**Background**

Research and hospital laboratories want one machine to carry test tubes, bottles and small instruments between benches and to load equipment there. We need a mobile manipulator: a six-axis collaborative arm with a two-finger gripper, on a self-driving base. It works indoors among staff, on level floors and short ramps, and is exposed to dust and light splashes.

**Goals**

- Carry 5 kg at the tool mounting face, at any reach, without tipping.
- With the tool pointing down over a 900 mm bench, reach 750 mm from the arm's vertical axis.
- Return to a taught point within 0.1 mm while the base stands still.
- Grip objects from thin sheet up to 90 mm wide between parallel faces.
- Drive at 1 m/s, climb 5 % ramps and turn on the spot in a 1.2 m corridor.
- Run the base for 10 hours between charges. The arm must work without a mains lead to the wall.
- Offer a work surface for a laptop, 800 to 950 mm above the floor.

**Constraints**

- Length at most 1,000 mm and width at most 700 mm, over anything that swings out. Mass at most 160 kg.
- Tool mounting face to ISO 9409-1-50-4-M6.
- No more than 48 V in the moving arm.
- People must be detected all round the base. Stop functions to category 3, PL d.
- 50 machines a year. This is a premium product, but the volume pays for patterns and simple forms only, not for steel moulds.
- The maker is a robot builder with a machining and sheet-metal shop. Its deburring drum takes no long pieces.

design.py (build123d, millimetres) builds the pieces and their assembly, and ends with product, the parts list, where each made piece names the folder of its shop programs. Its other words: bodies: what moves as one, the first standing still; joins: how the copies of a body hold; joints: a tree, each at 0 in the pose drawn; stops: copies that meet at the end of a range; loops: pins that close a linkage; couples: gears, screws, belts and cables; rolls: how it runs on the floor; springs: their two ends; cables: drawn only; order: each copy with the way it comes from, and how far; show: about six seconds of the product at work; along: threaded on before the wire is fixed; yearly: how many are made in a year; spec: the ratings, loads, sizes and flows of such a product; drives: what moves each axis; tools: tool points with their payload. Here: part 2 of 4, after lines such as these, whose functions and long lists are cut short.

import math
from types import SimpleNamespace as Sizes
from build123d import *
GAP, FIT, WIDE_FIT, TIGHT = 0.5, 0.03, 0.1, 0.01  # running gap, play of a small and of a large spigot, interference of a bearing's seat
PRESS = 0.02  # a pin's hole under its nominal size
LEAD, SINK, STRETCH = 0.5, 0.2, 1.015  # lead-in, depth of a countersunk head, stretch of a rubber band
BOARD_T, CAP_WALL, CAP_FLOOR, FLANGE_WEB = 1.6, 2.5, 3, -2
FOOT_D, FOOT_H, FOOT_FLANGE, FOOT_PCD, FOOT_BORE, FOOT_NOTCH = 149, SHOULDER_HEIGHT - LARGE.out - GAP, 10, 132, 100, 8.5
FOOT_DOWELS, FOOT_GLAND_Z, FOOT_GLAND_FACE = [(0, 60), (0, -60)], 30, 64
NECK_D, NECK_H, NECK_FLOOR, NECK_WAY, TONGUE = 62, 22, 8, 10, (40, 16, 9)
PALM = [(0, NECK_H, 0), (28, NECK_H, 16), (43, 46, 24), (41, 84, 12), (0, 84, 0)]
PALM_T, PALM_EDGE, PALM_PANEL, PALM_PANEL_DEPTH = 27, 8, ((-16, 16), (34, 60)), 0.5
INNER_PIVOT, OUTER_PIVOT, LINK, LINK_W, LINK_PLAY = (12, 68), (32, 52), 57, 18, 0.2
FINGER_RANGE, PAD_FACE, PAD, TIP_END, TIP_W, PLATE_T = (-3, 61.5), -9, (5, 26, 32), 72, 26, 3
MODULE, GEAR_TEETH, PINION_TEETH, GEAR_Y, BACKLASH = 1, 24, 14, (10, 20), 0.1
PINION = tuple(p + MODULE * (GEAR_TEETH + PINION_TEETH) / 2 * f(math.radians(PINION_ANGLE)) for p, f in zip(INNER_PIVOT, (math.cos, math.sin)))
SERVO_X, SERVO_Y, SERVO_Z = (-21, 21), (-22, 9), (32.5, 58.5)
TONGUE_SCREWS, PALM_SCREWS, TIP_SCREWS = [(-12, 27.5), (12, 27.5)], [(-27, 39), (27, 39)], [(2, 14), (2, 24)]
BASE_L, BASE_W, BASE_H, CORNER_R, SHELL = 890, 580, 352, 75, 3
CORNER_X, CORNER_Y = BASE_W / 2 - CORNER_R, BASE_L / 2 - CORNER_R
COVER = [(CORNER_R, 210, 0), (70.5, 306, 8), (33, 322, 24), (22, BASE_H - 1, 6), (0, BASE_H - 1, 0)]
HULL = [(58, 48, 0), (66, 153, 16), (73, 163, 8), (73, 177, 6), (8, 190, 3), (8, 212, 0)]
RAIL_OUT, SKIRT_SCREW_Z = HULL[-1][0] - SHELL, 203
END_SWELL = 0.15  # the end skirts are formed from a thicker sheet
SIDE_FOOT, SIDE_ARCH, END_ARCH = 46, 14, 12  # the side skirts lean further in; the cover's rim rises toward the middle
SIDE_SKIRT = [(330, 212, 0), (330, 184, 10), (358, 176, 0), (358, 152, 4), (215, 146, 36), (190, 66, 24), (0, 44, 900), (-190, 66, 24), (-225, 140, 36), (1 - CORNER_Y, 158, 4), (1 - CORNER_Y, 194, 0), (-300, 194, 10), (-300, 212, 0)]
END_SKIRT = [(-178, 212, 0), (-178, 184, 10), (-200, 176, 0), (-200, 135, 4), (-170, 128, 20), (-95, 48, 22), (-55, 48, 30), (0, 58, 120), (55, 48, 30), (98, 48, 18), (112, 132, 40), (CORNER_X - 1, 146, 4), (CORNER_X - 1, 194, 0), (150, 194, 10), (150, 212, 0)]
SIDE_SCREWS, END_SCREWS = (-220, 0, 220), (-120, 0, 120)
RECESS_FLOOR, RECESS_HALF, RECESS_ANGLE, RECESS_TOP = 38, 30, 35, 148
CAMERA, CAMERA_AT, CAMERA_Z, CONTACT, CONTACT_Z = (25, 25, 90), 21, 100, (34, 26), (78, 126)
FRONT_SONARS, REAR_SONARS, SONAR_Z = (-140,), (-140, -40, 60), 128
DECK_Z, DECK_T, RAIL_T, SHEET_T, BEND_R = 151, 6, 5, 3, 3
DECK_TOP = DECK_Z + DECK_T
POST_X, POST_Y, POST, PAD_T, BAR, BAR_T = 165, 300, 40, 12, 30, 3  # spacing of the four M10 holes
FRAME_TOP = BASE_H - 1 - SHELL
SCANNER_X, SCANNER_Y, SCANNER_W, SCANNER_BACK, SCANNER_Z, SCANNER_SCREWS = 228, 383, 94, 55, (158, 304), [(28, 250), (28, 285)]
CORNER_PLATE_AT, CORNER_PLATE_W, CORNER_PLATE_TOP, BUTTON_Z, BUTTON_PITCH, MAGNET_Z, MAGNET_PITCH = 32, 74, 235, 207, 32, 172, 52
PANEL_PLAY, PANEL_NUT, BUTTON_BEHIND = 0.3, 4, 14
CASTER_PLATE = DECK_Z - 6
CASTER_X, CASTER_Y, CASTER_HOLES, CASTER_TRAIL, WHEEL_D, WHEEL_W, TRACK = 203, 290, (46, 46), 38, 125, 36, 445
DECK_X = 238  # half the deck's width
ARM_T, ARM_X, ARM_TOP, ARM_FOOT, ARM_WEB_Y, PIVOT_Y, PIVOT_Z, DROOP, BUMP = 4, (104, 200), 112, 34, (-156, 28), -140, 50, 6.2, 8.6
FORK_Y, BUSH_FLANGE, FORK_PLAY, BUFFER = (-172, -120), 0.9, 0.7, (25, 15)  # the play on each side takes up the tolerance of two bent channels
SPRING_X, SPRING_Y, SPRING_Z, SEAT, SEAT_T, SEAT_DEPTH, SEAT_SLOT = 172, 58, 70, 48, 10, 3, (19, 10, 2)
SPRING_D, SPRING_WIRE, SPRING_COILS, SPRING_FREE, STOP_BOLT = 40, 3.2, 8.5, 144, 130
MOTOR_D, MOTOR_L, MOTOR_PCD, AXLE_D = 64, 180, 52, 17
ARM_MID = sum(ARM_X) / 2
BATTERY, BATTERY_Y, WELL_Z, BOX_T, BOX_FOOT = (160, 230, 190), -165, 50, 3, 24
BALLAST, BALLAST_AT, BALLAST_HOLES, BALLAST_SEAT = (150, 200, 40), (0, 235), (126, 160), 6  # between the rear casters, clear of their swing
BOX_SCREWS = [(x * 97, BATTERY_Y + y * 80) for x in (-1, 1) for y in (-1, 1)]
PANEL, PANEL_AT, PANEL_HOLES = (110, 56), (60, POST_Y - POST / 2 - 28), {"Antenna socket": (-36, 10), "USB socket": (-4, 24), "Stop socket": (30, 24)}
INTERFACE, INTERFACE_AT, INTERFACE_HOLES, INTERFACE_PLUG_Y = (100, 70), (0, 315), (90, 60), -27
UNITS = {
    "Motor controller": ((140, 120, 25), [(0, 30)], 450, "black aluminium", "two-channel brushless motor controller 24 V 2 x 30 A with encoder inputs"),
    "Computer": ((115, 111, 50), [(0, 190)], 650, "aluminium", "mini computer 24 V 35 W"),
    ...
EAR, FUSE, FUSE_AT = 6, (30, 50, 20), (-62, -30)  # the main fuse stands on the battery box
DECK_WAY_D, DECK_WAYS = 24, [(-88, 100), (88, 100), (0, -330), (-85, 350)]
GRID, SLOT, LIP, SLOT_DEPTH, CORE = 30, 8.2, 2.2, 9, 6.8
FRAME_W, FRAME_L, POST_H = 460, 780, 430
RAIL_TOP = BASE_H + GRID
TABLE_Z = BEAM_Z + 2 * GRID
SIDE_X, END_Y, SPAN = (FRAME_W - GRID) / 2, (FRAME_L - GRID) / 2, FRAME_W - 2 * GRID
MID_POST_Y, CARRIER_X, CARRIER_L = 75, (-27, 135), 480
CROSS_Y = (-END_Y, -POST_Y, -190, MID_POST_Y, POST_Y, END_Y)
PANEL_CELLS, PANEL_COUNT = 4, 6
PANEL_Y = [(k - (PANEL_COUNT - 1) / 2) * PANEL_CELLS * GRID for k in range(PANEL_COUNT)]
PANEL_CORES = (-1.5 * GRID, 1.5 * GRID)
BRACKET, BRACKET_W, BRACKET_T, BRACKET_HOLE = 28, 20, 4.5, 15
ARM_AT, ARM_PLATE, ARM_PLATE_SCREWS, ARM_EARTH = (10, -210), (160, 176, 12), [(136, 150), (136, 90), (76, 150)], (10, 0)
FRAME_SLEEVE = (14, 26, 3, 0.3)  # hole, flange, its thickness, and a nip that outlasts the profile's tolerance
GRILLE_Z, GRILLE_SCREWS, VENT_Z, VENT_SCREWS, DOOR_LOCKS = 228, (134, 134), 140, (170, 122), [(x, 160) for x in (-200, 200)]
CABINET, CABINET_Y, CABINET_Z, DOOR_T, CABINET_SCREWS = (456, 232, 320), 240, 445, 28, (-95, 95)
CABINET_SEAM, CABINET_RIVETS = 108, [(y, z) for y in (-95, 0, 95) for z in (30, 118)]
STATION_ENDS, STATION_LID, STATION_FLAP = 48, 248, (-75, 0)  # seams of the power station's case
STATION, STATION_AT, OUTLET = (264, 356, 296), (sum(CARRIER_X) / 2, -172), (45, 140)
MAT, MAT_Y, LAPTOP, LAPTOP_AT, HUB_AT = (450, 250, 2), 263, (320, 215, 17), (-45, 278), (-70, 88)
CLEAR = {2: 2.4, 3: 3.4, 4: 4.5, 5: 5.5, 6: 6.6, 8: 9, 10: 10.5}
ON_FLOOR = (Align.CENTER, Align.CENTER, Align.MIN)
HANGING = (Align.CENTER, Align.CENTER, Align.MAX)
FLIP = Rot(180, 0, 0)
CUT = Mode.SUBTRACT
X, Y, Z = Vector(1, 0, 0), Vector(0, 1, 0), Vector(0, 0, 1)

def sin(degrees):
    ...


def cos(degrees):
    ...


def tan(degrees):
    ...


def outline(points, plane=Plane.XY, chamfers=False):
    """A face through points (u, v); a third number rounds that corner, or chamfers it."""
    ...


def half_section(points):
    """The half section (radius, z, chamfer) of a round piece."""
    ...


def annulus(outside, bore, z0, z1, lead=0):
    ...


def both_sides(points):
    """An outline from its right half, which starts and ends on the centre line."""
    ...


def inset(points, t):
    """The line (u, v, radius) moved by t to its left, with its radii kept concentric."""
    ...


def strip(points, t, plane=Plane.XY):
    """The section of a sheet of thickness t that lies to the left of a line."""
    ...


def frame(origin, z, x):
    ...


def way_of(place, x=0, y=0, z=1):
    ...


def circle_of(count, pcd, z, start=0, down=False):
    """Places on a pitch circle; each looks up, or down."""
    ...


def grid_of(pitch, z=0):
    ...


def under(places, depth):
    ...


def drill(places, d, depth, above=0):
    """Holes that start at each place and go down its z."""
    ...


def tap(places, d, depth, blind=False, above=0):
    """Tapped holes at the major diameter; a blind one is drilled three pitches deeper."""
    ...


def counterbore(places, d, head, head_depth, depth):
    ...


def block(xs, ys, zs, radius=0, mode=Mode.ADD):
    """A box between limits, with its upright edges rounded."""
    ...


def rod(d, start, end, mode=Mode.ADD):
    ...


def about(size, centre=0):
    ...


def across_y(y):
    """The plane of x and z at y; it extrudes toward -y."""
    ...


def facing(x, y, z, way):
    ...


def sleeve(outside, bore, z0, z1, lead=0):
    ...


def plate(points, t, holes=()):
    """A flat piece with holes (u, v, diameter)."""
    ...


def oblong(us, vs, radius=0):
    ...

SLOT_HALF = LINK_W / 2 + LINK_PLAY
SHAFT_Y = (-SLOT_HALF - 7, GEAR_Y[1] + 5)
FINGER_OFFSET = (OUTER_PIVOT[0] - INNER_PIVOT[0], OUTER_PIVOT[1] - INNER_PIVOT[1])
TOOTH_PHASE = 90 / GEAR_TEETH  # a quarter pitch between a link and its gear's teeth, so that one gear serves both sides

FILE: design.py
def palm(side):
    """Half of the gripper's body, between y = 0 and side * PALM_T, with the pockets that both halves have."""
    def pocket(points, depth):
        extrude(outline(points, across_y(depth if side > 0 else 0)), depth, mode=CUT)

    with BuildPart() as part:
        extrude(outline(both_sides(PALM), across_y(PALM_T if side > 0 else 0)), PALM_T)
        fillet([e for e in part.faces().sort_by(Axis.Y)[-1 if side > 0 else 0].edges()], PALM_EDGE)
        pocket(both_sides([(0, 58, 0), (24, 58, 0), (24, 44.5, 3.2), (60, 44.5, 0), (60, 96, 0), (0, 96, 0)]), SLOT_HALF)
        pocket(oblong(about(TONGUE[0] + 6.6), (0, NECK_H + TONGUE[2] + 0.2), 3.2), TONGUE[1] / 2)
        pocket(oblong(about(10), (NECK_H, SERVO_Z[0] + 5)), 4)
        pocket(oblong((SERVO_X[0] - 0.1, SERVO_X[1] + 0.1), (SERVO_Z[0] - 0.1, SERVO_Z[1] + 0.1), 3.2), abs(SERVO_Y[side > 0]))
        drill([facing(x * OUTER_PIVOT[0], side * SLOT_HALF, OUTER_PIVOT[1], Y * -side) for x in (-1, 1)], 5, 7)
    return part.part


def make_gripper_front():
    with BuildPart() as part:
        add(palm(-1))
        drill([facing(x * INNER_PIVOT[0], -SLOT_HALF, INNER_PIVOT[1], Y) for x in (-1, 1)], 10, 8)
        counterbore([facing(x, -PALM_T, z, -Y) for x, z in TONGUE_SCREWS], 4, 7.5, 9, PALM_T)
        counterbore([facing(x, -PALM_T, z, -Y) for x, z in PALM_SCREWS], 3, 6, 9, PALM_T)
    return part.part


def make_gripper_back():
    with BuildPart() as part:
        add(palm(1))
        with BuildSketch(across_y(GEAR_Y[1] + LINK_PLAY)):
            with Locations((0, INNER_PIVOT[1])):
                SlotCenterToCenter(2 * INNER_PIVOT[0], MODULE * (GEAR_TEETH + 3.4))
            with Locations(PINION):
                Circle(MODULE * (PINION_TEETH + 4) / 2)
        extrude(amount=GEAR_Y[1] + LINK_PLAY, mode=CUT)
        extrude(outline(oblong(*PALM_PANEL, 4), across_y(PALM_T)), PALM_PANEL_DEPTH, mode=CUT)
        drill([facing(x * INNER_PIVOT[0], GEAR_Y[1] + LINK_PLAY, INNER_PIVOT[1], -Y) for x in (-1, 1)], 10, PALM_T)
        tap([facing(x, TONGUE[1] / 2, z, -Y) for x, z in TONGUE_SCREWS], 4, 11, blind=True)
        tap([facing(x, 0, z, -Y) for x, z in PALM_SCREWS], 3, 8, blind=True)
    return part.part


def gear_outline(teeth, z):
    """Involute teeth of 20 degrees; one stands on the x axis."""
    pitch = MODULE * teeth / 2
    base, root, tip = pitch * cos(20), pitch - 1.25 * MODULE, pitch + MODULE

    def half_width(r):
        pressure = math.acos(base / max(r, base))
        return math.degrees((math.pi * MODULE / 2 - BACKLASH) / (2 * pitch) + tan(20) - math.radians(20) - math.tan(pressure) + pressure)

    def at(r, angle):
        return Vector(r * cos(angle), r * sin(angle), z)

    edges, flank = [], (base, pitch + 0.1, tip)
    for middle in (k * 360 / teeth for k in range(teeth)):
        for side in (-1, 1):
            edges.append(Edge.make_three_point_arc(*(at(r, middle + side * half_width(r)) for r in flank)))
            edges.append(Edge.make_line(at(root, middle + side * half_width(base)), at(base, middle + side * half_width(base))))
        edges.append(Edge.make_line(at(tip, middle - half_width(tip)), at(tip, middle + half_width(tip))))
        edges.append(Edge.make_line(at(root, middle + half_width(base)), at(root, middle + 360 / teeth - half_width(base))))
    return Face(Wire(edges))


def gear_shaft_blank(stock=0):
    """Its journals are ground after hardening."""
    tip, shaft = MODULE * (GEAR_TEETH + 2) / 2, (8 - FIT) / 2 + stock
    with BuildPart() as part:
        revolve(half_section([(0, SHAFT_Y[0]), (shaft, SHAFT_Y[0], LEAD), (shaft, LINK_W / 2), (6, LINK_W / 2), (6, GEAR_Y[0]), (tip, GEAR_Y[0]), (tip, GEAR_Y[1]),
                              (shaft, GEAR_Y[1]), (shaft, SHAFT_Y[1], LEAD), (0, SHAFT_Y[1])]), Axis.Z)
    return part.part


def make_gear_shaft():
    with BuildPart() as part:
        add(gear_shaft_blank())
        rod(40, (0, 0, GEAR_Y[0]), (0, 0, GEAR_Y[1]), CUT)
        extrude(gear_outline(GEAR_TEETH, GEAR_Y[0]), GEAR_Y[1] - GEAR_Y[0], dir=Z)
        drill([Rot(0, 0, -TOOTH_PHASE) * facing(0, 4, 0, Y)], 3 - PRESS, 8)
    return part.part


def link(root, waist, end, root_bore):
    """A finger's link along x, between its pivots."""
    with BuildPart() as part:
        with BuildSketch(Plane.XY.offset(-LINK_W / 2)) as shape:
            Circle(root)
            with Locations((LINK, 0)):
                Circle(end)
            with Locations((LINK / 2, 0)):
                Rectangle(LINK, waist)
            fillet([v for v in shape.vertices() if abs(abs(v.Y) - waist / 2) < 0.01], 8)
        extrude(amount=LINK_W)
        drill([Pos(0, 0, LINK_W / 2)], root_bore, LINK_W)
        drill([Pos(LINK, 0, LINK_W / 2)], 5.03, LINK_W)
    return part.part


def make_inner_link():
    with BuildPart() as part:
        add(link(8, 11, 6.5, 8))
        drill([facing(0, 8, 0, Y)], 3 - PRESS, 16)
    return part.part


def make_outer_link():
    return link(6.5, 11, 6.5, 5.03)


def make_finger_plate():
    u, v = FINGER_OFFSET
    return plate([(-7, -6, 7), (u + 7, v - 12, 7), (u + 7, 4, 6), (u + 2, 16, 5), (10, 30, 5), (-7, 30, 3)], PLATE_T,
                 [(0, 0, 5 - PRESS), (u, v, 5 - PRESS), *((x, z, CLEAR[3]) for x, z in TIP_SCREWS)])


def make_fingertip():
    face = PAD_FACE + PAD[0]
    with BuildPart() as part:
        extrude(outline([(face, 9), (8, 9, 2), (8, 30, 2), (face + 6, 38, 8), (face + 5, TIP_END, 2), (face, TIP_END)], Plane.XY.offset(-TIP_W / 2)), TIP_W)
        for side in (-1, 1):
            block((-20, 20), (0, 31), (side * SLOT_HALF, side * TIP_W), mode=CUT)
        tap([Pos(x, z, SLOT_HALF) for x, z in TIP_SCREWS], 3, 2 * SLOT_HALF)
    return part.part


def make_finger_pad():
    return plate(oblong(about(PAD[1]), about(PAD[2]), 1), PAD[0])


def make_servo_case():
    with BuildPart() as part:
        extrude(outline(oblong(SERVO_X, SERVO_Z, 3.5), across_y(SERVO_Y[1])), SERVO_Y[1] - SERVO_Y[0])
        drill([facing(PINION[0], SERVO_Y[1], PINION[1], Y)], 8.06, 10)
    return part.part


def make_servo_pinion():
    with BuildPart() as part:
        extrude(gear_outline(PINION_TEETH, GEAR_Y[0]), GEAR_Y[1] - GEAR_Y[0] - 0.5, dir=Z)
        rod(8, (0, 0, 0), (0, 0, GEAR_Y[0]))
    return part.part


def make_gear_bush():
    return sleeve(10.04, 8.02, 0, 5)


def make_cross_pin():
    return make_dowel(3, 14)


# ================================================================ shells of the base
def all_round(section):
    """A solid with this section (distance, height, radius) along the base's four sides and round its corners."""
    z0, z1 = section[0][1], section[-1][1]
    face = outline([(0, z0), *section, *([(0, z1)] if section[-1][0] > 0 else [])], Plane.XZ)
    with BuildPart() as part:
        block(about(2 * CORNER_X), about(2 * CORNER_Y), (z0, z1))
        for turn, (x, y, length) in enumerate([(CORNER_X, CORNER_Y, 2 * CORNER_Y), (CORNER_Y, CORNER_X, 2 * CORNER_X)] * 2):
            place = Rot(0, 0, 90 * turn) * Pos(x, y, 0)
            add([place * Solid.extrude(face, -Y * length), place * Solid.revolve(face, 90, Axis.Z)])
    return part.part


def cover_room(below=1):
    """The inside of the top cover, carried on below its rim."""
    first, second, *rest = inset(COVER, SHELL)
    slope = (first[0] - second[0]) / (second[1] - first[1])
    return all_round([(first[0] + slope * below, first[1] - below, 0), second, *rest])


def cover_windows():
    return [*(oblong(about(POST + 3, x), about(POST + 3, y), 3.5) for x in (-POST_X, POST_X) for y in (-POST_Y, POST_Y)),
            oblong(about(PANEL[0] - 10, PANEL_AT[0]), about(PANEL[1] - 16, PANEL_AT[1]), 6)]


def make_top_cover():
    with BuildPart() as part:
        add(all_round(COVER))
        add(cover_room(), mode=CUT)
        for plane, half, rise in ((Plane.YZ, CORNER_Y, SIDE_ARCH), (Plane.XZ, CORNER_X, END_ARCH)):
            with BuildSketch(plane):
                with BuildLine():
                    ThreePointArc((-half, COVER[0][1] - 0.5), (0, COVER[0][1] + rise), (half, COVER[0][1] - 0.5))
                    Line((half, COVER[0][1] - 0.5), (-half, COVER[0][1] - 0.5))
                make_face()
            extrude(amount=BASE_L, both=True, mode=CUT)
        for window in cover_windows():
            extrude(outline(window, Plane.XY.offset(FRAME_TOP - 1)), SHELL + 2, mode=CUT)
    return part.part


def skirt_line(foot, wall, past):
    """A skirt's section in y and z, its outside toward -y; with a wall, its inner face."""
    first, second, *middle, last = inset([(foot, *HULL[0][1:]), *HULL[1:]], wall)
    slope = (second[0] - first[0]) / (second[1] - first[1])
    return [(-r, z, radius) for r, z, radius in [(first[0] - slope * past, first[1] - past, 0), second, *middle, (last[0], last[1] + past, 0)]]


def recess(wall):
    """The dent in the front skirt that the cameras look across."""
    floor, half, out = wall - RECESS_FLOOR, RECESS_HALF + wall * tan(RECESS_ANGLE / 2), 50
    with BuildPart() as part:
        extrude(outline(both_sides([(0, floor, 0), (half, floor, 6 + wall), (half + out / tan(RECESS_ANGLE), floor - out, 0), (0, floor - out, 0)])), RECESS_TOP + 50)
        roof = inset([(10 - RECESS_FLOOR, RECESS_TOP - 9, 0), (-58, RECESS_TOP - 1, 10), (-98, RECESS_TOP + 31, 0)], -wall)
        extrude(outline([*roof, (-98, 0), (roof[0][0], 0)], Plane.YZ.offset(-CORNER_X)), 2 * CORNER_X, mode=Mode.INTERSECT)
    return part.part


def skirt_body(foot, wall, past, length, dented):
    """All that lies behind a skirt's outer or inner face."""
    line = skirt_line(foot, wall, past)
    with BuildPart() as part:
        extrude(outline([(wall, line[0][1]), *line, (wall, line[-1][1])], Plane.YZ.offset(-length / 2)), length)
        if dented:
            add(recess(wall), mode=CUT)
    return part.part


def skirt(trim, windows, foot=HULL[0][0], swell=END_SWELL, dented=False):
    """Formed, then routed to its outline; x runs along it."""
    with BuildPart() as part:
        add(skirt_body(foot, -swell, 5, BASE_L, dented))
        add(skirt_body(foot, SHELL, 8, BASE_L + 2, dented), mode=CUT)
        extrude(outline(trim, Plane.XZ), CORNER_R + 5, mode=Mode.INTERSECT)
        for window in windows:
            add(Solid.extrude(window, -Y * (CORNER_R + 5)), mode=CUT)
    return part.part


def round_window(x, z, d):
    return Face(Wire.make_circle(d / 2, Plane((x, 0, z), z_dir=-Y)))


def side_windows():
    return [round_window(x, SKIRT_SCREW_Z, 6.6) for x in SIDE_SCREWS]


def end_windows(sonars):
    return [*(round_window(x, SKIRT_SCREW_Z, 6.6) for x in END_SCREWS), *(round_window(x, SONAR_Z, 18.4) for x in sonars)]


def front_windows():
    lens = RECESS_HALF + CAMERA_AT * cos(RECESS_ANGLE)
    return [*end_windows(FRONT_SONARS), *(outline(oblong(about(CONTACT[0] + 3), about(CONTACT[1] + 3, z), 4.2), Plane.XZ) for z in CONTACT_Z),
            *(outline(oblong(about(12, side * lens), span, 5.5), Plane.XZ) for side in (-1, 1) for span in ((62, 92), (98, 138)))]


def make_side_skirt():
    return skirt(SIDE_SKIRT, side_windows(), SIDE_FOOT, 0)


def make_front_skirt():
    return skirt(END_SKIRT, front_windows(), dented=True)


def make_rear_skirt():
    return skirt(END_SKIRT, end_windows(REAR_SONARS))


def light_place():
    """On a skirt's shelf, just inside its nose."""
    (r0, z0, _), (r1, z1, _) = HULL[3:5]
    way = Vector(0, r0 - r1, z1 - z0).normalized()
    return frame(Vector(0, -r0, z0) + way * 21, X.cross(way), X)


def light_strip(length):
    with BuildPart() as part:
        extrude(outline([(-15, 0), (15, 0), (15, 4, 1.5), (-15, 4, 3)], Plane.YZ.offset(-length / 2)), length)
    return part.part


def make_side_light():
    return light_strip(680)


def make_end_light():
    return light_strip(370)


def make_corner_cover():
    """About the corner's centre, its middle toward +x; a channel straddles the charging socket, with a magnet in each of its legs."""
    line = [(HULL[1][0] - 0.5, 146, 0), *HULL[1:4], (0, HULL[3][1] + (HULL[4][1] - HULL[3][1]) * HULL[3][0] / (HULL[3][0] - HULL[4][0]), 0)]
    inner = inset(line, SHELL)
    with BuildPart() as part:
        revolve(Rot(0, 0, -45) * outline([*line, (0, inner[-1][1]), *inner[-2::-1]], Plane.XZ), Axis.Z, 90)
        low, high, width = DECK_TOP + 1, MAGNET_Z + 7, 12
        for y in about(MAGNET_PITCH):
            extrude(outline([(-CORNER_PLATE_AT, low), (56, low), (60, 162), (60, 176.5), (36, 181.3), (32, high), (-CORNER_PLATE_AT, high)], across_y(y + width / 2)), width)
            add(sleeve(2 * HULL[2][0] - 5, 120, 162, 175.5) & Solid.make_box(CORNER_R, width, BASE_H, Plane((0, y - width / 2, 0))))  # joins the leg to the nose
        web = DECK_TOP + PLUG_SIZE[2] + 1
        extrude(outline([(-CORNER_PLATE_AT, web), (60, web), (60, 176.5), (36, 181.3), (32, high), (-CORNER_PLATE_AT, high)], across_y(MAGNET_PITCH / 2)), MAGNET_PITCH)
        drill([facing(-CORNER_PLATE_AT, y, MAGNET_Z, -X) for y in about(MAGNET_PITCH)], 8.3, 3)
    return part.part


def make_magnet():
    with BuildPart() as part:
        Cylinder(4, 3, align=ON_FLOOR)
    return part.part


# ================================================================ chassis
def diagonal(x, y):
    """A place at (x, y) whose +x points out of that corner of the base."""
    return Pos(x, y, 0) * Rot(0, 0, math.degrees(math.atan2(math.copysign(1, y), math.copysign(1, x))))


def unit_screws(size):
    return [Pos(0, side * (size[1] / 2 + EAR), 2) for side in (-1, 1)]


UPRIGHT = Plane.YZ.location  # stands a flat piece up: its u along y, its v along z
HALF_TURNS = (Rot(0, 0, 0), Rot(0, 0, 180))
CASTERS = [Pos(x * CASTER_X, y * CASTER_Y, 0) for x in (-1, 1) for y in (-1, 1)]
CHARGE_SOCKET = diagonal(-CORNER_X, CORNER_Y) * Pos(8, 0, DECK_TOP)
PLUG_SIZE, PLUG_FLOOR, POLES = (48, 36, 16), 13, about(19)  # the SB 50 two-pole battery connector
CHARGE_WAYS = [(y, DECK_TOP + 9) for y in POLES]
SOCKET_SCREWS = [Pos(-8, y, 0) for y in POLES]
DECK_THREADS = {
    6: [*(caster * p for caster in CASTERS for p in grid_of(CASTER_HOLES, DECK_T)), *(Pos(side * ARM_MID, 0, DECK_T) for side in (-1, 1)),
        *(Pos(*BALLAST_AT) * p for p in grid_of(BALLAST_HOLES, DECK_T))],
    5: [Pos(*at, DECK_T) for at in BOX_SCREWS],
    4: [Pos(*at, DECK_T - 2) * p for size, places, *_ in UNITS.values() for at in places for p in unit_screws(size)],
    3: [*(Pos(*INTERFACE_AT) * p for p in grid_of(INTERFACE_HOLES, DECK_T)), *(Pos(0, 0, -DECK_Z) * CHARGE_SOCKET * p for p in SOCKET_SCREWS)],
}


def make_chassis_deck():
    x, y = CORNER_X + RAIL_OUT, CORNER_Y + RAIL_OUT
    cut = SCANNER_X + SCANNER_Y - (SCANNER_BACK - 12) * math.sqrt(2)
    half = [(-DECK_X, DECK_X - cut, 5), (y - cut, -y - 8, 5), (x - 12, -y - 8, 0), (x + 10, -y - 20, 6), (x + 25, -y - 5, 6), (DECK_X, -y + 25, 0)]
    with BuildPart() as part:
        extrude(outline([*half, *((-u, -v, r) for u, v, r in half)]), DECK_T)
        block(about(BATTERY[0] + 1), about(BATTERY[1] + 1, BATTERY_Y), (0, DECK_T), 3, CUT)
        drill([Pos(*way, DECK_T) for way in DECK_WAYS], DECK_WAY_D, DECK_T)
        drill([Pos(side * SPRING_X, SPRING_Y, DECK_T) for side in (-1, 1)], CLEAR[8], DECK_T)
        for d, places in DECK_THREADS.items():
            tap(places, d, DECK_T)
    return part.part


def channel(width, height, t, length):
    """A bent U along y that stands on z = 0, by its outside sizes."""
    with BuildPart() as part:
        extrude(strip([(-width / 2, height, 0), (-width / 2, 0, 2 * t), (width / 2, 0, 2 * t), (width / 2, height, 0)], t, across_y(length / 2)), length)
    return part.part


def make_battery_well():
    return channel(BATTERY[0] + 2 + 2 * SHEET_T, DECK_Z - WELL_Z, SHEET_T, BATTERY[1])


def make_ballast():
    """Sawn from flat bar; it hangs under the deck, its top at z = 0."""
    width, length, t = BALLAST
    with BuildPart() as part:
        block(about(width), about(length), (-t, 0))
        chamfer(part.edges(), 1)
        counterbore([p * FLIP for p in grid_of(BALLAST_HOLES, -t)], 6, 11, t - BALLAST_SEAT, t)
    return part.part


BATTERY_TOP, BATTERY_PAD = WELL_Z + SHEET_T + BATTERY[2], (140, 30, 8)
BOX_TOP = BATTERY_TOP + 5.5  # the foam pads are squeezed by 30 %
PLUG_SCREWS, BATTERY_LEADS = [Rot(0, 0, 90) * p for p in SOCKET_SCREWS], [(x, -62) for x in POLES]
FUSE_THREADS = [Pos(*FUSE_AT, -2) * p for p in unit_screws(FUSE)]


def make_battery_box():
    x, top, r = BATTERY[0] / 2 + 1, BOX_TOP - DECK_TOP, BOX_T
    line = [(-x - BOX_FOOT, 0, 0), (-x, 0, 2 * r), (-x, top, r), (x, top, r), (x, 0, 2 * r), (x + BOX_FOOT, 0, 0)]
    with BuildPart() as part:
        extrude(strip(line, BOX_T, across_y(BATTERY[1] / 2 - 15)), BATTERY[1] - 30)
        drill([Pos(u, v - BATTERY_Y, BOX_T) for u, v in BOX_SCREWS], CLEAR[5], BOX_T)
        drill([Pos(*at, top + BOX_T) for at in BATTERY_LEADS], 10, BOX_T)
        tap([Pos(0, 0, top + BOX_T) * p for p in PLUG_SCREWS], 3, BOX_T)
        tap([Pos(0, 0, top + BOX_T) * p for p in FUSE_THREADS], 4, BOX_T)
    return part.part


def make_battery():
    with BuildPart() as part:
        block(about(BATTERY[0]), about(BATTERY[1]), (0, BATTERY[2]))
        fillet(part.edges(), 5)
    return part.part


def make_battery_pad():
    return plate(oblong(about(BATTERY_PAD[0]), about(BATTERY_PAD[1]), 3), BATTERY_PAD[2])


def make_grommet(hole):
    """Pushed into its hole as far as its flange."""
    r, bore, end = hole / 2 + 0.2, hole * 0.4 - 0.3, -7 if hole == DECK_WAY_D else -5
    with BuildPart() as part:
        revolve(half_section([(bore, end), (r, end, 0.4), (r, 0), (r + 1, 0), (r + 1, 1), (bore, 1)]), Axis.Z)
    return part.part


def two_pole_plug():
    """Its leads leave toward -x."""
    length, width, height = PLUG_SIZE
    with BuildPart() as part:
        block(about(length), about(width), (0, height), 3)
        counterbore(under(SOCKET_SCREWS, -height), 3, 6.5, height - PLUG_FLOOR, height)
    return part.part


def make_battery_plug():
    return two_pole_plug()


def make_charging_socket():
    return two_pole_plug()


def make_chassis_post():
    with BuildPart() as part:
        block(about(POST), about(POST), (0, BASE_H - PAD_T - DECK_TOP), 4)
        block(about(POST - 4), about(POST - 4), (0, BASE_H), 2, CUT)
    return part.part


def make_top_pad():
    return plate(oblong(about(POST), about(POST), 4), PAD_T, [(0, 0, 10)])


def top_bar(length):
    """Angle along x; its corner is the outer top edge."""
    with BuildPart() as part:
        extrude(outline([(0, 0), (BAR, 0), (BAR, BAR_T), (BAR_T, BAR_T), (BAR_T, BAR), (0, BAR)], Plane.YZ.offset(-length / 2)), length)
    return part.part


def make_long_bar():
    return top_bar(2 * POST_Y - POST)


def make_cross_bar():
    return top_bar(2 * POST_X - POST)


def skirt_rail(screws):
    return plate(oblong((screws[0] - 20, screws[-1] + 20), (DECK_TOP, HULL[-1][1])), RAIL_T, [(x, SKIRT_SCREW_Z, 5) for x in screws])


def make_side_skirt_rail():
    return skirt_rail(SIDE_SCREWS)


def make_end_skirt_rail():
    return skirt_rail(END_SCREWS)


def control_plate(controls, ways=()):
    """Its controls stand below the top cover's rim, where a hand reaches them once the corner cover is off."""
    left, right = about(CORNER_PLATE_W)
    return plate([(left, DECK_TOP), (right, DECK_TOP), (right, CORNER_PLATE_TOP, 8), (left, CORNER_PLATE_TOP, 8)], SHEET_T,
                 [*((u, BUTTON_Z, 22 + PANEL_PLAY) for u in controls), *((*way, 10) for way in ways)])


def make_corner_plate():
    return control_plate(about(BUTTON_PITCH))


def make_switch_plate():
    return control_plate([0], CHARGE_WAYS)


PANEL_SCREWS = [(PANEL_HOLES[name][0] + side * 12, -side * 13.5) for name in ("USB socket", "Stop socket") for side in (-1, 1)]


def make_connector_panel():
    return plate(oblong(about(PANEL[0]), (-PANEL[1] / 2, PANEL[1] / 2 + 5)), SHEET_T,
                 [*((x, 0, d + PANEL_PLAY) for x, d in PANEL_HOLES.values()), *((*at, 3) for at in PANEL_SCREWS)])


def scanner_screws(out):
    return [facing(-back, side * out, z, Y * side) for back, z in SCANNER_SCREWS for side in (-1, 1)]


def make_scanner_bracket():
    """About the scanner's axis, open toward +x; narrow where the beam passes."""
    x, y = -SCANNER_BACK - SHEET_T - 0.5, SCANNER_W / 2 + SHEET_T
    with BuildPart() as part:
        extrude(strip([(-15, y, 0), (x, y, 2 * SHEET_T), (x, -y, 2 * SHEET_T), (-15, -y, 0)], SHEET_T, Plane.XY.offset(235)), 65)
        block((x, x + SHEET_T), about(60), (DECK_TOP, 235))
        drill(scanner_screws(y), CLEAR[5], SHEET_T)
    return part.part


def make_scanner_body():
    """Hangs head down."""
    with BuildPart() as part:
        extrude(outline([(-SCANNER_BACK, -SCANNER_W / 2, 5), (SCANNER_W / 2, -SCANNER_W / 2, 46), (SCANNER_W / 2, SCANNER_W / 2, 46), (-SCANNER_BACK, SCANNER_W / 2, 5)], Plane.XY.offset(218)), SCANNER_Z[1] - 218)
        drill(scanner_screws(SCANNER_W / 2), 5, 9)
    return part.part


def make_scanner_window():
    low = SCANNER_Z[0]
    with BuildPart() as part:
        revolve(half_section([(0, low), (47, low, 3), (47, low + 12, 1), (44, low + 13), (35, 218), (0, 218)]), Axis.Z)
    return part.part


BRACKET_BEHIND, CAMERA_SOCKET, CAMERA_PLUG = SHELL + 1 + CAMERA[1], 36, 16
CONTACT_THREADS, CONTACT_WAYS = [Pos(x, 0, 0) for x in about(20)], [Pos(0, y, 0) for y in about(CONTACT_Z[1] - CONTACT_Z[0])]
BLOCK_T, CONTACT_T, CONTACT_SEAT = 22, 6, 11
CONTACT_BLOCK = frame((0, BRACKET_BEHIND - RECESS_FLOOR, sum(CONTACT_Z) / 2), Y, X)


def camera_place(side):
    """At the middle of a camera's back, in the front skirt's coordinates; its z looks out."""
    along, out = Vector(side * cos(RECESS_ANGLE), -sin(RECESS_ANGLE)), Vector(-side * sin(RECESS_ANGLE), -cos(RECESS_ANGLE))
    return frame(Vector(side * RECESS_HALF, -RECESS_FLOOR, CAMERA_Z) + along * CAMERA_AT - out * BRACKET_BEHIND, out, Z)


def camera_screws(side):
    return [camera_place(side) * Pos(u, 0, 0) * FLIP for u in about(45)]


def camera_ways():
    return [camera_place(side) * Pos(CAMERA_SOCKET, 0, -SHEET_T) * FLIP for side in (-1, 1)]


def contact_screws():
    return under([CONTACT_BLOCK * p for p in CONTACT_THREADS], -SHEET_T)


def make_camera_bracket():
    y, x, wing = BRACKET_BEHIND - RECESS_FLOOR, RECESS_HALF + BRACKET_BEHIND * tan(RECESS_ANGLE / 2), 48
    line = [(-x - wing * cos(RECESS_ANGLE), y - wing * sin(RECESS_ANGLE), 0), (-x, y, BEND_R), (x, y, BEND_R), (x + wing * cos(RECESS_ANGLE), y - wing * sin(RECESS_ANGLE), 0)]
    with BuildPart() as part:
        extrude(strip(line, SHEET_T, Plane.XY.offset(55)), DECK_Z - 55)
        drill([p for side in (-1, 1) for p in under(camera_screws(side), -SHEET_T)], CLEAR[3], SHEET_T)
        drill(camera_ways(), 14, SHEET_T)
        drill(contact_screws(), CLEAR[4], SHEET_T)
        drill(under([CONTACT_BLOCK * p for p in CONTACT_WAYS], -SHEET_T), 10, SHEET_T)
    return part.part


def make_depth_camera():
    with BuildPart() as part:
        block(about(CAMERA[2]), about(CAMERA[0]), (0, CAMERA[1]), 12)
        drill([Pos(u, 0, 0) * FLIP for u in about(45)], 3, 4)
        block(about(4.4, CAMERA_SOCKET), about(9), (0, 6), 2, CUT)  # its USB-C socket
    return part.part


def make_camera_plug():
    """Its moulded body lies in the bracket's hole; the socket's springs hold its nose."""
    with BuildPart() as part:
        block(about(4.4 + PRESS), about(9 + PRESS), (0, 5.5), 2)
        block(about(6.5), about(11), (-CAMERA_PLUG, 0), 2)
    return part.part


def make_contact_block():
    with BuildPart() as part:
        block(about(CONTACT[0] + 4), about(CONTACT_Z[1] - CONTACT_Z[0] + 32), (-BLOCK_T, 0), 2)
        tap(CONTACT_THREADS, 4, 11, blind=True)
        counterbore(CONTACT_WAYS, 5, 11, CONTACT_SEAT, BLOCK_T)
    return part.part


def make_charging_contact():
    return plate(oblong(about(CONTACT[0]), about(CONTACT[1]), 3), CONTACT_T, [(0, 0, 5)])


PANEL_THREAD, SOCKET_BEHIND, ANTENNA_SEAT = SHEET_T + PANEL_NUT + 2, {"Antenna socket": 10, "USB socket": 22, "Stop socket": 22}, 2


def panel_part(neck, head, height, behind):
    """A part that is pushed through a panel, whose face is z = 0, and takes a nut behind it."""
    body, end = neck / 2 - 1, -SHEET_T - behind
    with BuildPart() as part:
        revolve(half_section([(0, end), (body, end), (body, -PANEL_THREAD - 1), (neck / 2, -PANEL_THREAD), (neck / 2, 0), (head / 2, 0), (head / 2, height, 1), (0, height)]), Axis.Z)
    return part.part


def make_panel_nut(d):
    return sleeve(d + 6, d, 0, PANEL_NUT)


def make_sonar():
    with BuildPart() as part:
        revolve(half_section([(0, -SHELL - 16), (9, -SHELL - 16), (9, 0), (11, 0), (11, 5, 1), (0, 5)]), Axis.Z)
    return part.part


def make_push_button():
    return panel_part(22, 29, 9, BUTTON_BEHIND)


def make_disconnect_switch():
    with BuildPart() as part:
        add(panel_part(22, 44, 22, BUTTON_BEHIND))
        drill(circle_of(6, 50, 22), 12, 14)
    return part.part


def make_panel_socket():
    with BuildPart() as part:
        add(panel_part(24, 28, 3, SOCKET_BEHIND["USB socket"]))
        block(about(14), about(7), (-6, 3), mode=CUT)
    return part.part


def make_antenna_socket():
    with BuildPart() as part:
        add(panel_part(10, 14, ANTENNA_SEAT, SOCKET_BEHIND["Antenna socket"]))
        drill([Pos(0, 0, ANTENNA_SEAT)], 6, 9)
    return part.part


def make_antenna():
    """Folded down, to fit under the frame."""
    with BuildPart() as part:
        revolve(half_section([(0, -7), (3, -7), (3, 0), (5.5, 0), (5.5, 22, 1), (0, 22)]), Axis.Z)
        rod(9, (0, 0, 15), (0, -105, 15))
    return part.part


def unit(name):
    """A bought box with two ears, and a row of terminals on top."""
    width, length, height = size = FUSE if name == "Main fuse" else UNITS[name][0]
    with BuildPart() as part:
        block(about(width), about(length), (0, height), 3)
        block(about(14), about(length + 4 * EAR), (0, 2), 3)
        block(about(width - 16), (length / 2 - 14, length / 2 - 4), (height, height + 6))
        drill(unit_screws(size), CLEAR[4], 2)
    return part.part


def make_interface_board():
    return plate(oblong(about(INTERFACE[0]), about(INTERFACE[1])), BOARD_T, [(p.position.X, p.position.Y, 3.2) for p in grid_of(INTERFACE_HOLES)])


# ================================================================ wheels: drawn for the side at +x
AXLE_Z = WHEEL_D / 2
AXLE = frame((ARM_X[1] - ARM_T, 0, AXLE_Z), X, Y)
WHEEL_SEAT = (TRACK - WHEEL_W) / 2 - (ARM_X[1] - ARM_T)
FORK_X = about(ARM_X[1] - ARM_X[0] + 2 * (BUSH_FLANGE + FORK_PLAY + ARM_T), ARM_MID)
SEAT_FOOT = SPRING_Z + SEAT_DEPTH - SEAT_T


def swung(z, y, angle):
    """The height at y of a face of the arm that lies level at z, once the wheel has risen by that angle."""
    return PIVOT_Z + (z - PIVOT_Z + (y - PIVOT_Y) * sin(angle)) / cos(angle)

def make_left_swing_arm():
    """A channel; its outer cheek carries the motor, and goes on to the spring's seat."""
    (front, back), tail, neck = ARM_WEB_Y, SPRING_Y + SEAT / 2, ARM_TOP - 2 * ARM_T - 9.5
    with BuildPart() as part:
        extrude(strip([(ARM_X[1], ARM_FOOT, 0), (ARM_X[1], ARM_TOP, 2 * ARM_T), (ARM_X[0], ARM_TOP, 2 * ARM_T), (ARM_X[0], ARM_FOOT, 0)], ARM_T, across_y(back)), back - front)
        extrude(outline([(back, ARM_FOOT), (back + 12, ARM_FOOT, 10), (tail, SEAT_FOOT - 6, 5), (tail, neck - 10, 5), (back, neck)], Plane.YZ.offset(ARM_X[1] - ARM_T)), ARM_T)
        extrude(outline([(PIVOT_Y + 20, ARM_FOOT), (back, ARM_FOOT), (back, neck), (-44, neck, 10)], Plane.YZ.offset(ARM_X[0])), ARM_T, mode=CUT)
        drill([facing(ARM_X[1], PIVOT_Y, PIVOT_Z, X)], 14, 100)
        drill(under([AXLE], -ARM_T), 36.2, ARM_T)
        drill([AXLE * p for p in circle_of(4, MOTOR_PCD, ARM_T, 45)], CLEAR[5], ARM_T)
    return part.part


def make_right_swing_arm():
    with BuildPart() as part:
        add(make_left_swing_arm())
        mirror(about=Plane.YZ, mode=Mode.REPLACE)
    return part.part


def seat_blank():
    """The stop bolt passes through its slot."""
    length, width, shift = SEAT_SLOT
    with BuildPart() as part:
        with BuildSketch():
            Rectangle(SEAT, SEAT)
            with Locations((0, shift)):
                SlotOverall(length, width, rotation=90, mode=CUT)
        extrude(amount=SEAT_T)
    return part.part


def make_spring_seat():
    with BuildPart() as part:
        add(seat_blank())
        drill([Pos(0, 0, SEAT_T)], SPRING_D + 1, SEAT_DEPTH)
    return part.part


def make_pivot_fork():
    """An upright channel, welded under the deck."""
    (inner, outer), (web, mouth) = FORK_X, FORK_Y
    with BuildPart() as part:
        extrude(strip([(inner, mouth, 0), (inner, web, 2 * ARM_T), (outer, web, 2 * ARM_T), (outer, mouth, 0)], ARM_T, Plane.XY.offset(ARM_FOOT)), DECK_Z - ARM_FOOT)
        drill([facing(outer, PIVOT_Y, PIVOT_Z, X)], 12.03, 120)
    return part.part


def make_bump_buffer():
    with BuildPart() as part:
        revolve(half_section([(0, -BUFFER[1]), (BUFFER[0] / 2, -BUFFER[1]), (BUFFER[0] / 2, 0), (3, 0), (3, 10, LEAD), (0, 10)]), Axis.Z)
    return part.part


def make_spring_washer():
    """Centres the spring's upper end."""
    return sleeve(32, 8.4, 0, 3)


PIN_GROOVE = (9, -4.65, -3.5)  # for DIN 6799 clips, measured from each end
PIN_L = FORK_X[1] - FORK_X[0] + 2 * (FORK_PLAY - PIN_GROOVE[1])


def make_pivot_pin():
    """Ground bar, 12 h6."""
    with BuildPart() as part:
        revolve(half_section([(0, -PIN_L / 2), (6, -PIN_L / 2, 1), (6, PIN_L / 2, 1), (0, PIN_L / 2)]), Axis.Z)
        for end in (-1, 1):
            revolve(annulus(14, PIN_GROOVE[0], *(end * (PIN_L / 2 + z) for z in PIN_GROOVE[1:])), Axis.Z, mode=CUT)
    return part.part


def make_pivot_bush():
    with BuildPart() as part:
        revolve(half_section([(6.02, -BUSH_FLANGE), (10, -BUSH_FLANGE), (10, 0), (7.025, 0), (7.025, 7, 0.3), (6.02, 7)]), Axis.Z)
    return part.part


def make_clip():
    with BuildPart() as part:
        revolve(annulus(18.5, 9, 0, 1.1), Axis.Z)
        extrude(outline([(0, -4), (12, -5), (12, 5), (0, 4)]), 1.1, mode=CUT)
    return part.part


def make_wheel_spring():
    return sleeve(SPRING_D, SPRING_D - 2 * SPRING_WIRE, 0, DECK_Z - SPRING_Z)


def make_gearmotor_case():
    with BuildPart() as part:
        revolve(half_section([(0, -MOTOR_L), (26, -MOTOR_L, 2), (26, -150), (30, -150), (30, -62), (MOTOR_D / 2, -62), (MOTOR_D / 2, 0, 1), (18, 0), (18, ARM_T), (10.03, ARM_T), (10.03, -30), (0, -30)]), Axis.Z)
        drill(circle_of(4, MOTOR_PCD, 0, 45), 5, 10)
    return part.part


def make_gearmotor_shaft():
    """With its 5 mm key."""
    end = WHEEL_SEAT + WHEEL_W - 6.5
    with BuildPart() as part:
        revolve(half_section([(0, -29.9), (10, -29.9), (10, WHEEL_SEAT), (AXLE_D / 2, WHEEL_SEAT), (AXLE_D / 2, end, LEAD), (0, end)]), Axis.Z)
        block((0, AXLE_D / 2 + 2), about(5), (WHEEL_SEAT + 2, end - 2))
        drill([Pos(0, 0, end)], 6, 16)
    return part.part


def tyre(core, width):
    with BuildPart() as part:
        revolve(outline([(core / 2, 0), (AXLE_Z, 0, 7), (AXLE_Z, width, 7), (core / 2, width)], Plane.XZ), Axis.Z)
    return part.part


def make_drive_tyre():
    return tyre(100, WHEEL_W)


def make_drive_hub():
    with BuildPart() as part:
        revolve(half_section([(AXLE_D / 2 + 0.01, 0, LEAD), (17, 0), (17, 10), (44, 10), (44, 0), (50, 0), (50, WHEEL_W), (44, WHEEL_W), (44, 22), (17, 22), (17, WHEEL_W - 6), (AXLE_D / 2 + 0.01, WHEEL_W - 6)]), Axis.Z)
        block((0, AXLE_D / 2 + 2.3), about(5.03), (0, WHEEL_W), mode=CUT)
    return part.part


def make_wheel_washer():
    return sleeve(26, 6.6, 0, 2)


def make_caster_plate():
    with BuildPart() as part:
        block(about(CASTER_HOLES[0] + 18), about(CASTER_HOLES[1] + 18), (CASTER_PLATE, DECK_Z), 8)
        revolve(half_section([(0, CASTER_PLATE), (22, CASTER_PLATE), (22, DECK_Z - 7), (10, DECK_Z - 7), (10, DECK_Z - 17), (14, DECK_Z - 17), (14, DECK_Z - 20), (0, DECK_Z - 20)]), Axis.Z)
        drill(grid_of(CASTER_HOLES, DECK_Z), CLEAR[6], DECK_Z - CASTER_PLATE)
    return part.part


def make_caster_fork():
    """Trails toward +x."""
    with BuildPart() as part:
        revolve(half_section([(10.05, DECK_Z - 7.05), (26.5, DECK_Z - 7.05, 2), (26.5, DECK_Z - 23), (15, DECK_Z - 23), (15, DECK_Z - 16.95), (10.05, DECK_Z - 16.95)]), Axis.Z)
        for y in (-18, 21):
            extrude(outline([(-15, DECK_Z - 17), (15, DECK_Z - 17), (15, DECK_Z - 25), (46, 108, 20), (CASTER_TRAIL + 16, AXLE_Z - 14, 12), (CASTER_TRAIL - 14, AXLE_Z - 14, 12)], across_y(y)), 3)
        rod(10, (CASTER_TRAIL, -25, AXLE_Z), (CASTER_TRAIL, 25, AXLE_Z))
    return part.part


def make_caster_wheel():
    with BuildPart() as part:
        revolve(outline([(5.03, -17.9), (14, -17.9), (16, -12), (46, -12), (48, -16), (AXLE_Z, -16, 9), (AXLE_Z, 16, 9), (48, 16), (46, 12), (16, 12), (14, 17.9), (5.03, 17.9)], Plane.XZ), Axis.Z)
    return part.part


# ================================================================ frame
def profile_section(cells):
    """Outline and hollows of a profile that is so many cells wide along x, and the centres of its cores."""
    half, neck, floor = GRID / 2, SLOT / 2, GRID / 2 - SLOT_DEPTH
    slot = [(neck, half), (neck, half - LIP), (8.25, half - LIP), (8.25, 9.7), (4.55, floor)]
    slot += [(-u, v) for u, v in slot[::-1]]
    cores = [(k - (cells - 1) / 2) * GRID for k in range(cells)]
    edge = cores[-1] + half
    side = [(edge, half, 1.5), *((x + u, v) for x in cores[::-1] for u, v in slot), (-edge, half, 1.5), *((cores[0] - v, u) for u, v in slot)]
    quarter = [(9, 4.55), (4.6, 8.95), (4.6, half - LIP)]
    right = [*((u, -v) for u, v in quarter[::-1]), *quarter]
    between = [[(x + half + s * u, s * v) for s in (1, -1) for u, v in right] for x in cores[:-1]]
    corners = [[p[:2] for p in oblong(about(3.2, u * (edge - 3.4)), about(3.2, v * (half - 3.4)))] for u in (-1, 1) for v in (-1, 1)]
    return [*side, *((-p[0], -p[1], *p[2:]) for p in side)], [*between, *corners], cores


def across(cells, place):
    """A profile's size along a cross hole."""
    return GRID * (cells if abs(way_of(place).X) > 0.9 else 1)


def profile(cells, length, tapped=(), bolted=(), plain=()):
    """A length of profile along z, centred; tapped cores (x, end), and cross holes for M8 heads or for the frame's sleeves."""
    edge, hollows, cores = profile_section(cells)
    with BuildPart() as part:
        with BuildSketch(Plane.XY.offset(-length / 2)):
            add(outline(edge))
            add([outline(hollow) for hollow in hollows], mode=CUT)
            with Locations(*((x, 0) for x in cores)):
                Circle(CORE / 2, mode=CUT)
        extrude(amount=length)
        if tapped:
            tap([facing(x, 0, end * length / 2, Z * end) for x, end in tapped], 8, 17)
        for place in bolted:
            counterbore([place], 8, 14, SLOT_DEPTH, across(cells, place))
        if plain:
            drill(plain, FRAME_SLEEVE[0], GRID)
    return part.part


def front_face(x, z):
    return facing(x, GRID / 2, z, Y)


BOTH_ENDS = [(0, -1), (0, 1)]
BEAM_L, FRONT_POST_H = FRAME_L - GRID, TABLE_Z - RAIL_TOP
BEAM_SCREWS = [*((GRID / 2, y + core) for y in PANEL_Y for core in PANEL_CORES), (-GRID / 2, END_Y), (GRID / 2, END_Y)]
MID_POST_CORES = about(GRID, MID_POST_Y)
POST_CORES = (-END_Y, *MID_POST_CORES)
# The holes for the posts' screws are counterbored on both faces, so that one side rail serves left and right
SIDE_RAIL_HOLES = [*(front_face(0, y) for y in CROSS_Y[1:]), *(facing(side * GRID / 2, 0, y, X * side) for side in (-1, 1) for y in POST_CORES)]
BASE_RAIL_HOLES, POST_FOOT = [front_face(0, x) for x in (-POST_X, POST_X)], [(0, -1)]
BEAM_END, END_BEAM_CORES, PANEL_ENDS = [(-GRID / 2, -1)], *([(x, end) for x in cores for end in (-1, 1)] for cores in (about(GRID), PANEL_CORES))


def make_side_rail():
    return profile(1, FRAME_L, bolted=SIDE_RAIL_HOLES)


def make_cross_rail():
    return profile(1, SPAN, BOTH_ENDS)


def make_base_rail():
    return profile(1, SPAN, BOTH_ENDS, plain=BASE_RAIL_HOLES)


def make_frame_sleeve():
    """Its flange nips the rail, then it seats on the pad and takes the bolt's load off the slot's lips. Drawn before that last turn"""
    (hole, flange, t, nip), bore = FRAME_SLEEVE, CLEAR[10] / 2
    with BuildPart() as part:
        revolve(half_section([(bore, nip - GRID), (hole / 2 - WIDE_FIT, nip - GRID, LEAD), (hole / 2 - WIDE_FIT, 0), (flange / 2, 0), (flange / 2, t, LEAD), (bore, t)]), Axis.Z)
    return part.part


def make_carrier_rail():
    return profile(1, CARRIER_L)


def post_holes(side):
    return [facing(0, -GRID / 2, (FRONT_POST_H - 3 * GRID) / 2, -Y), facing(side * GRID / 2, 0, (FRONT_POST_H - GRID) / 2, X * side)]


def make_left_post():
    return profile(1, FRONT_POST_H, POST_FOOT, post_holes(-1))


def make_right_post():
    return profile(1, FRONT_POST_H, POST_FOOT, post_holes(1))


def make_middle_post():
    return profile(2, POST_H, END_BEAM_CORES)


def beam_holes(side):
    return [*(facing(x, side * GRID / 2, y - GRID / 2, Y * side) for x, y in BEAM_SCREWS), *(facing(GRID, 0, y - GRID / 2, X) for y in MID_POST_CORES)]


def make_left_beam():
    return profile(2, BEAM_L, BEAM_END, beam_holes(-1))


def make_right_beam():
    return profile(2, BEAM_L, BEAM_END, beam_holes(1))


def make_end_beam():
    return profile(2, SPAN, END_BEAM_CORES)


def make_deck_panel():
    return profile(PANEL_CELLS, SPAN, PANEL_ENDS)


BRACKET_SCREWS = [facing(BRACKET_HOLE, 0, BRACKET_T, Z), frame((BRACKET_T, 0, BRACKET_HOLE), X, Z)]


def make_corner_bracket():
    with BuildPart() as part:
        extrude(outline([(0, 0), (BRACKET, 0), (BRACKET, BRACKET_T), (BRACKET_T, BRACKET), (0, BRACKET)], across_y(BRACKET_W / 2)), BRACKET_W)
        block((BRACKET_T, BRACKET), about(BRACKET_W - 5), (BRACKET_T, BRACKET), mode=CUT)
        drill(BRACKET_SCREWS, CLEAR[6], BRACKET_T)
    return part.part


def make_earth_lock_washer():
    """Its teeth bite through the anodising."""
    return sleeve(16, 6.4, 0, 1)


def make_earth_lug():
    with BuildPart() as part:
        Cylinder(6, 1, align=ON_FLOOR)
        block((0, 12), about(5), (0, 1))
        block((10, 20), about(5), (0, 4), 1)
        drill([Pos(0, 0, 1)], 6.4, 1)
    return part.part


NUT_NECK = 1.9


def make_slot_nut():
    """A hammer nut: it drops through the slot and turns under the lips; the slot runs along x."""
    with BuildPart() as part:
        Cylinder(7.2, 4, align=HANGING)
        block(about(7.8), about(20), (-4, 0), mode=Mode.INTERSECT)
        Cylinder(3.85, NUT_NECK, align=ON_FLOOR)
        drill([Pos(0, 0, NUT_NECK)], 6, NUT_NECK + 4)
    return part.part


def arm_plate_screws(z):
    return [place for pitch in ARM_PLATE_SCREWS for place in grid_of(pitch, z)]


def make_arm_plate():
    width, length, t = ARM_PLATE
    with BuildPart() as part:
        block(about(width), about(length), (0, t), 10)
        counterbore(arm_plate_screws(t), 6, 11, t - BRACKET_T, t)
        tap(circle_of(4, FOOT_PCD, t, 45), 8, t)
        tap([Pos(*ARM_EARTH, t)], 6, t)
        drill([Pos(x, y, t) for x, y in FOOT_DOWELS], 8 - PRESS, t)
    return part.part


def make_marker_post():
    with BuildPart() as part:
        revolve(half_section([(0, -7), (3, -7), (3, 0), (8, 0), (8, 5, 1), (4, 5), (4, 24), (0, 24)]), Axis.Z)
    return part.part


def make_marker_ball():
    with BuildPart() as part:
        with Locations((0, 0, 30)):
            Sphere(8)
        split(bisect_by=Plane.XY.offset(24))
    return part.part


def make_mat():
    return plate(oblong(about(MAT[0]), about(MAT[1]), 3), MAT[2])


def make_laptop():
    with BuildPart() as part:
        block(about(LAPTOP[0]), about(LAPTOP[1]), (0, LAPTOP[2]), 9)
        fillet(part.faces().sort_by(Axis.Z)[-1].edges(), 2)
        with BuildSketch(Plane.XY.offset(LAPTOP[2] - 6)):
            RectangleRounded(LAPTOP[0] + 2, LAPTOP[1] + 2, 9)
            RectangleRounded(LAPTOP[0] - 4, LAPTOP[1] - 4, 8, mode=CUT)
        extrude(amount=1, mode=CUT)  # the seam under the lid
    return part.part


def make_usb_hub():
    with BuildPart() as part:
        block(about(130), about(30), (0, 18))
        fillet(part.edges(), 3)
        for x in (-42, -14, 14, 42):
            block(about(13, x), (-15, -7), (6, 12), mode=CUT)
    return part.part


def make_power_strip():
    with BuildPart() as part:
        block(about(120), about(44), (0, 30))
        fillet(part.edges(), 8)
    return part.part


def make_mains_plug():
    with BuildPart() as part:
        block(about(24), about(18), (0, 38), 5)
        fillet(part.faces().sort_by(Axis.Z)[-1].edges(), 3)
        for x in about(13):
            rod(4, (x, 0, 0), (x, 0, -16))
    return part.part


def cabinet_screws():
    return [frame((x, y, RAIL_TOP - CABINET_Z + BRACKET_T), Z, Y) for x in (-SIDE_X, SIDE_X) for y in CABINET_SCREWS]


GRILLES = [frame((side * CABINET[0] / 2, 0, GRILLE_Z), X * side, Y * side) for side in (-1, 1)]
VENTS = [frame((0, side * STATION[1] / 2, VENT_Z), Y * side, X) for side in (-1, 1)]
DOOR_THREADS = [facing(x, CABINET[1] / 2, z, Y) for x, z in DOOR_LOCKS]
GRILLE_THREADS, VENT_THREADS = ([place * p for place in places for p in grid_of(pitch)] for places, pitch in ((GRILLES, GRILLE_SCREWS), (VENTS, VENT_SCREWS)))


def make_control_cabinet():
    """The arm's control box on its two feet, with its handle."""
    width, depth, height = CABINET
    low = RAIL_TOP - CABINET_Z
    with BuildPart() as part:
        extrude(outline(oblong(about(width), (0, height), 12), across_y(depth / 2)), depth)
        for x in (-SIDE_X, SIDE_X):
            extrude(outline([(-106, low), (106, low), (106, low + BRACKET_T), (80, low + BRACKET_T), (60, 1), (-60, 1), (-80, low + BRACKET_T), (-106, low + BRACKET_T)], Plane.YZ.offset(x - 11)), 22)
        extrude(strip([(80, height - 1, 0), (62, height + 38, 16), (-62, height + 38, 16), (-80, height - 1, 0)], 12, across_y(10)), 20)
        for side in (-1, 1):  # the seam and the rivets of each side wall
            block((side * (width / 2 - 0.8), side * width), about(depth), about(1, CABINET_SEAM), mode=CUT)
            for y, z in CABINET_RIVETS:
                rod(5, (side * (width / 2 - 1), y, z), (side * (width / 2 + 1), y, z))
        drill(cabinet_screws(), CLEAR[6], BRACKET_T)
        drill(GRILLE_THREADS, 4, 10)
        drill(DOOR_THREADS, 6, 12)
    return part.part


def make_cabinet_door():
    with BuildPart() as part:
        extrude(outline(oblong(about(CABINET[0] + 4), (-2, CABINET[2] + 2), 14), across_y(DOOR_T)), DOOR_T)
        fillet(part.faces().sort_by(Axis.Y)[-1].edges(), 6)
        counterbore([facing(x, DOOR_T, z, Y) for x, z in DOOR_LOCKS], 6, 16, 7, DOOR_T)  # its locks
    return part.part


def make_filter_grille():
    with BuildPart() as part:
        block(about(150), about(150), (0, 8), 6)
        chamfer(part.faces().sort_by(Axis.Z)[-1].edges(), 3)
        with BuildSketch(Plane.XY.offset(2)):
            with GridLocations(0, 12.5, 1, 10):
                Rectangle(118, 7)
        extrude(amount=6, mode=CUT)
        counterbore(grid_of(GRILLE_SCREWS, 8), 4, 8.4, 5, 8)
    return part.part


def station_case(inset=0):
    width, length, height = STATION
    with BuildPart() as part:
        block(about(width - 2 * inset), about(length - 2 * inset), (inset, height - inset), 34 - inset)
        fillet(part.faces().sort_by(Axis.Z)[-1].edges(), 26 - inset)
        fillet(part.faces().sort_by(Axis.Z)[0].edges(), 10 - inset)
    return part.part


def station_seams():
    """Round both end caps, under the lid, and beside the flap over each vent."""
    width, length, height = STATION
    with BuildPart() as part:
        block(about(width + 2), about(length + 2), about(1.2, STATION_LID))
        for side in (-1, 1):
            block(about(width + 2), about(1.2, side * (length / 2 - STATION_ENDS)), (20, height + 1))
            for x in STATION_FLAP:
                block(about(1.2, x), about(4, side * length / 2), (VENT_Z + 76, STATION_LID))
        add(station_case(1), mode=CUT)
    return part.part


def make_power_station():
    """The case, with its folded handle, and display and sockets toward -x."""
    width, length, height = STATION
    seams = station_seams()
    with BuildPart() as part:
        add(station_case())
        add(seams, mode=CUT)
        block((-width / 2 - 1, -width / 2 + 3), about(length - 90), (30, height - 45), mode=CUT)
        block((-width / 2, -width / 2 + 5), about(80), (170, 230), mode=CUT)
        drill([facing(3 - width / 2, y, OUTLET[1], -X) for outlet in (-OUTLET[0], OUTLET[0]) for y in about(13, outlet)], 3.98, 18)
        drill([facing(-width / 2, y, 195, -X) for y in (-95, 95)], 26, 10)
        for y, z in ((y, z) for y in (-95, 95) for z in (120, 140, 160)):  # USB sockets
            block((-width / 2, -width / 2 + 9), about(14, y), about(6, z), mode=CUT)
        drill(VENT_THREADS, 4, 10)
        block((30, width / 2 - 22), (-length / 2, -length / 2 + 14), (height - 44, height - 26), mode=CUT)
        rod(14, (15, 16 - length / 2, height - 35), (15, -length / 2 - 1, height - 35))  # the handle's pivot
        block((width / 2 - 52, width / 2 - 28), about(length - 70), (height - 10, height + 8), 8)
        for foot in grid_of((CARRIER_X[1] - CARRIER_X[0] + GRID + 20, 240)):  # its feet hang beside the carrier rails
            block(about(18, foot.position.X), about(40, foot.position.Y), (-6, 0), 4)
    return part.part


def make_station_vent():
    with BuildPart() as part:
        block(about(196), about(150), (0, 4), 24)
        with BuildSketch(Plane.XY.offset(1)):
            with GridLocations(38, 10.5, 4, 12):
                Rectangle(33, 4.5)
        extrude(amount=3, mode=CUT)
        counterbore(grid_of(VENT_SCREWS, 4), 4, 8.4, 2, 4)
    return part.part
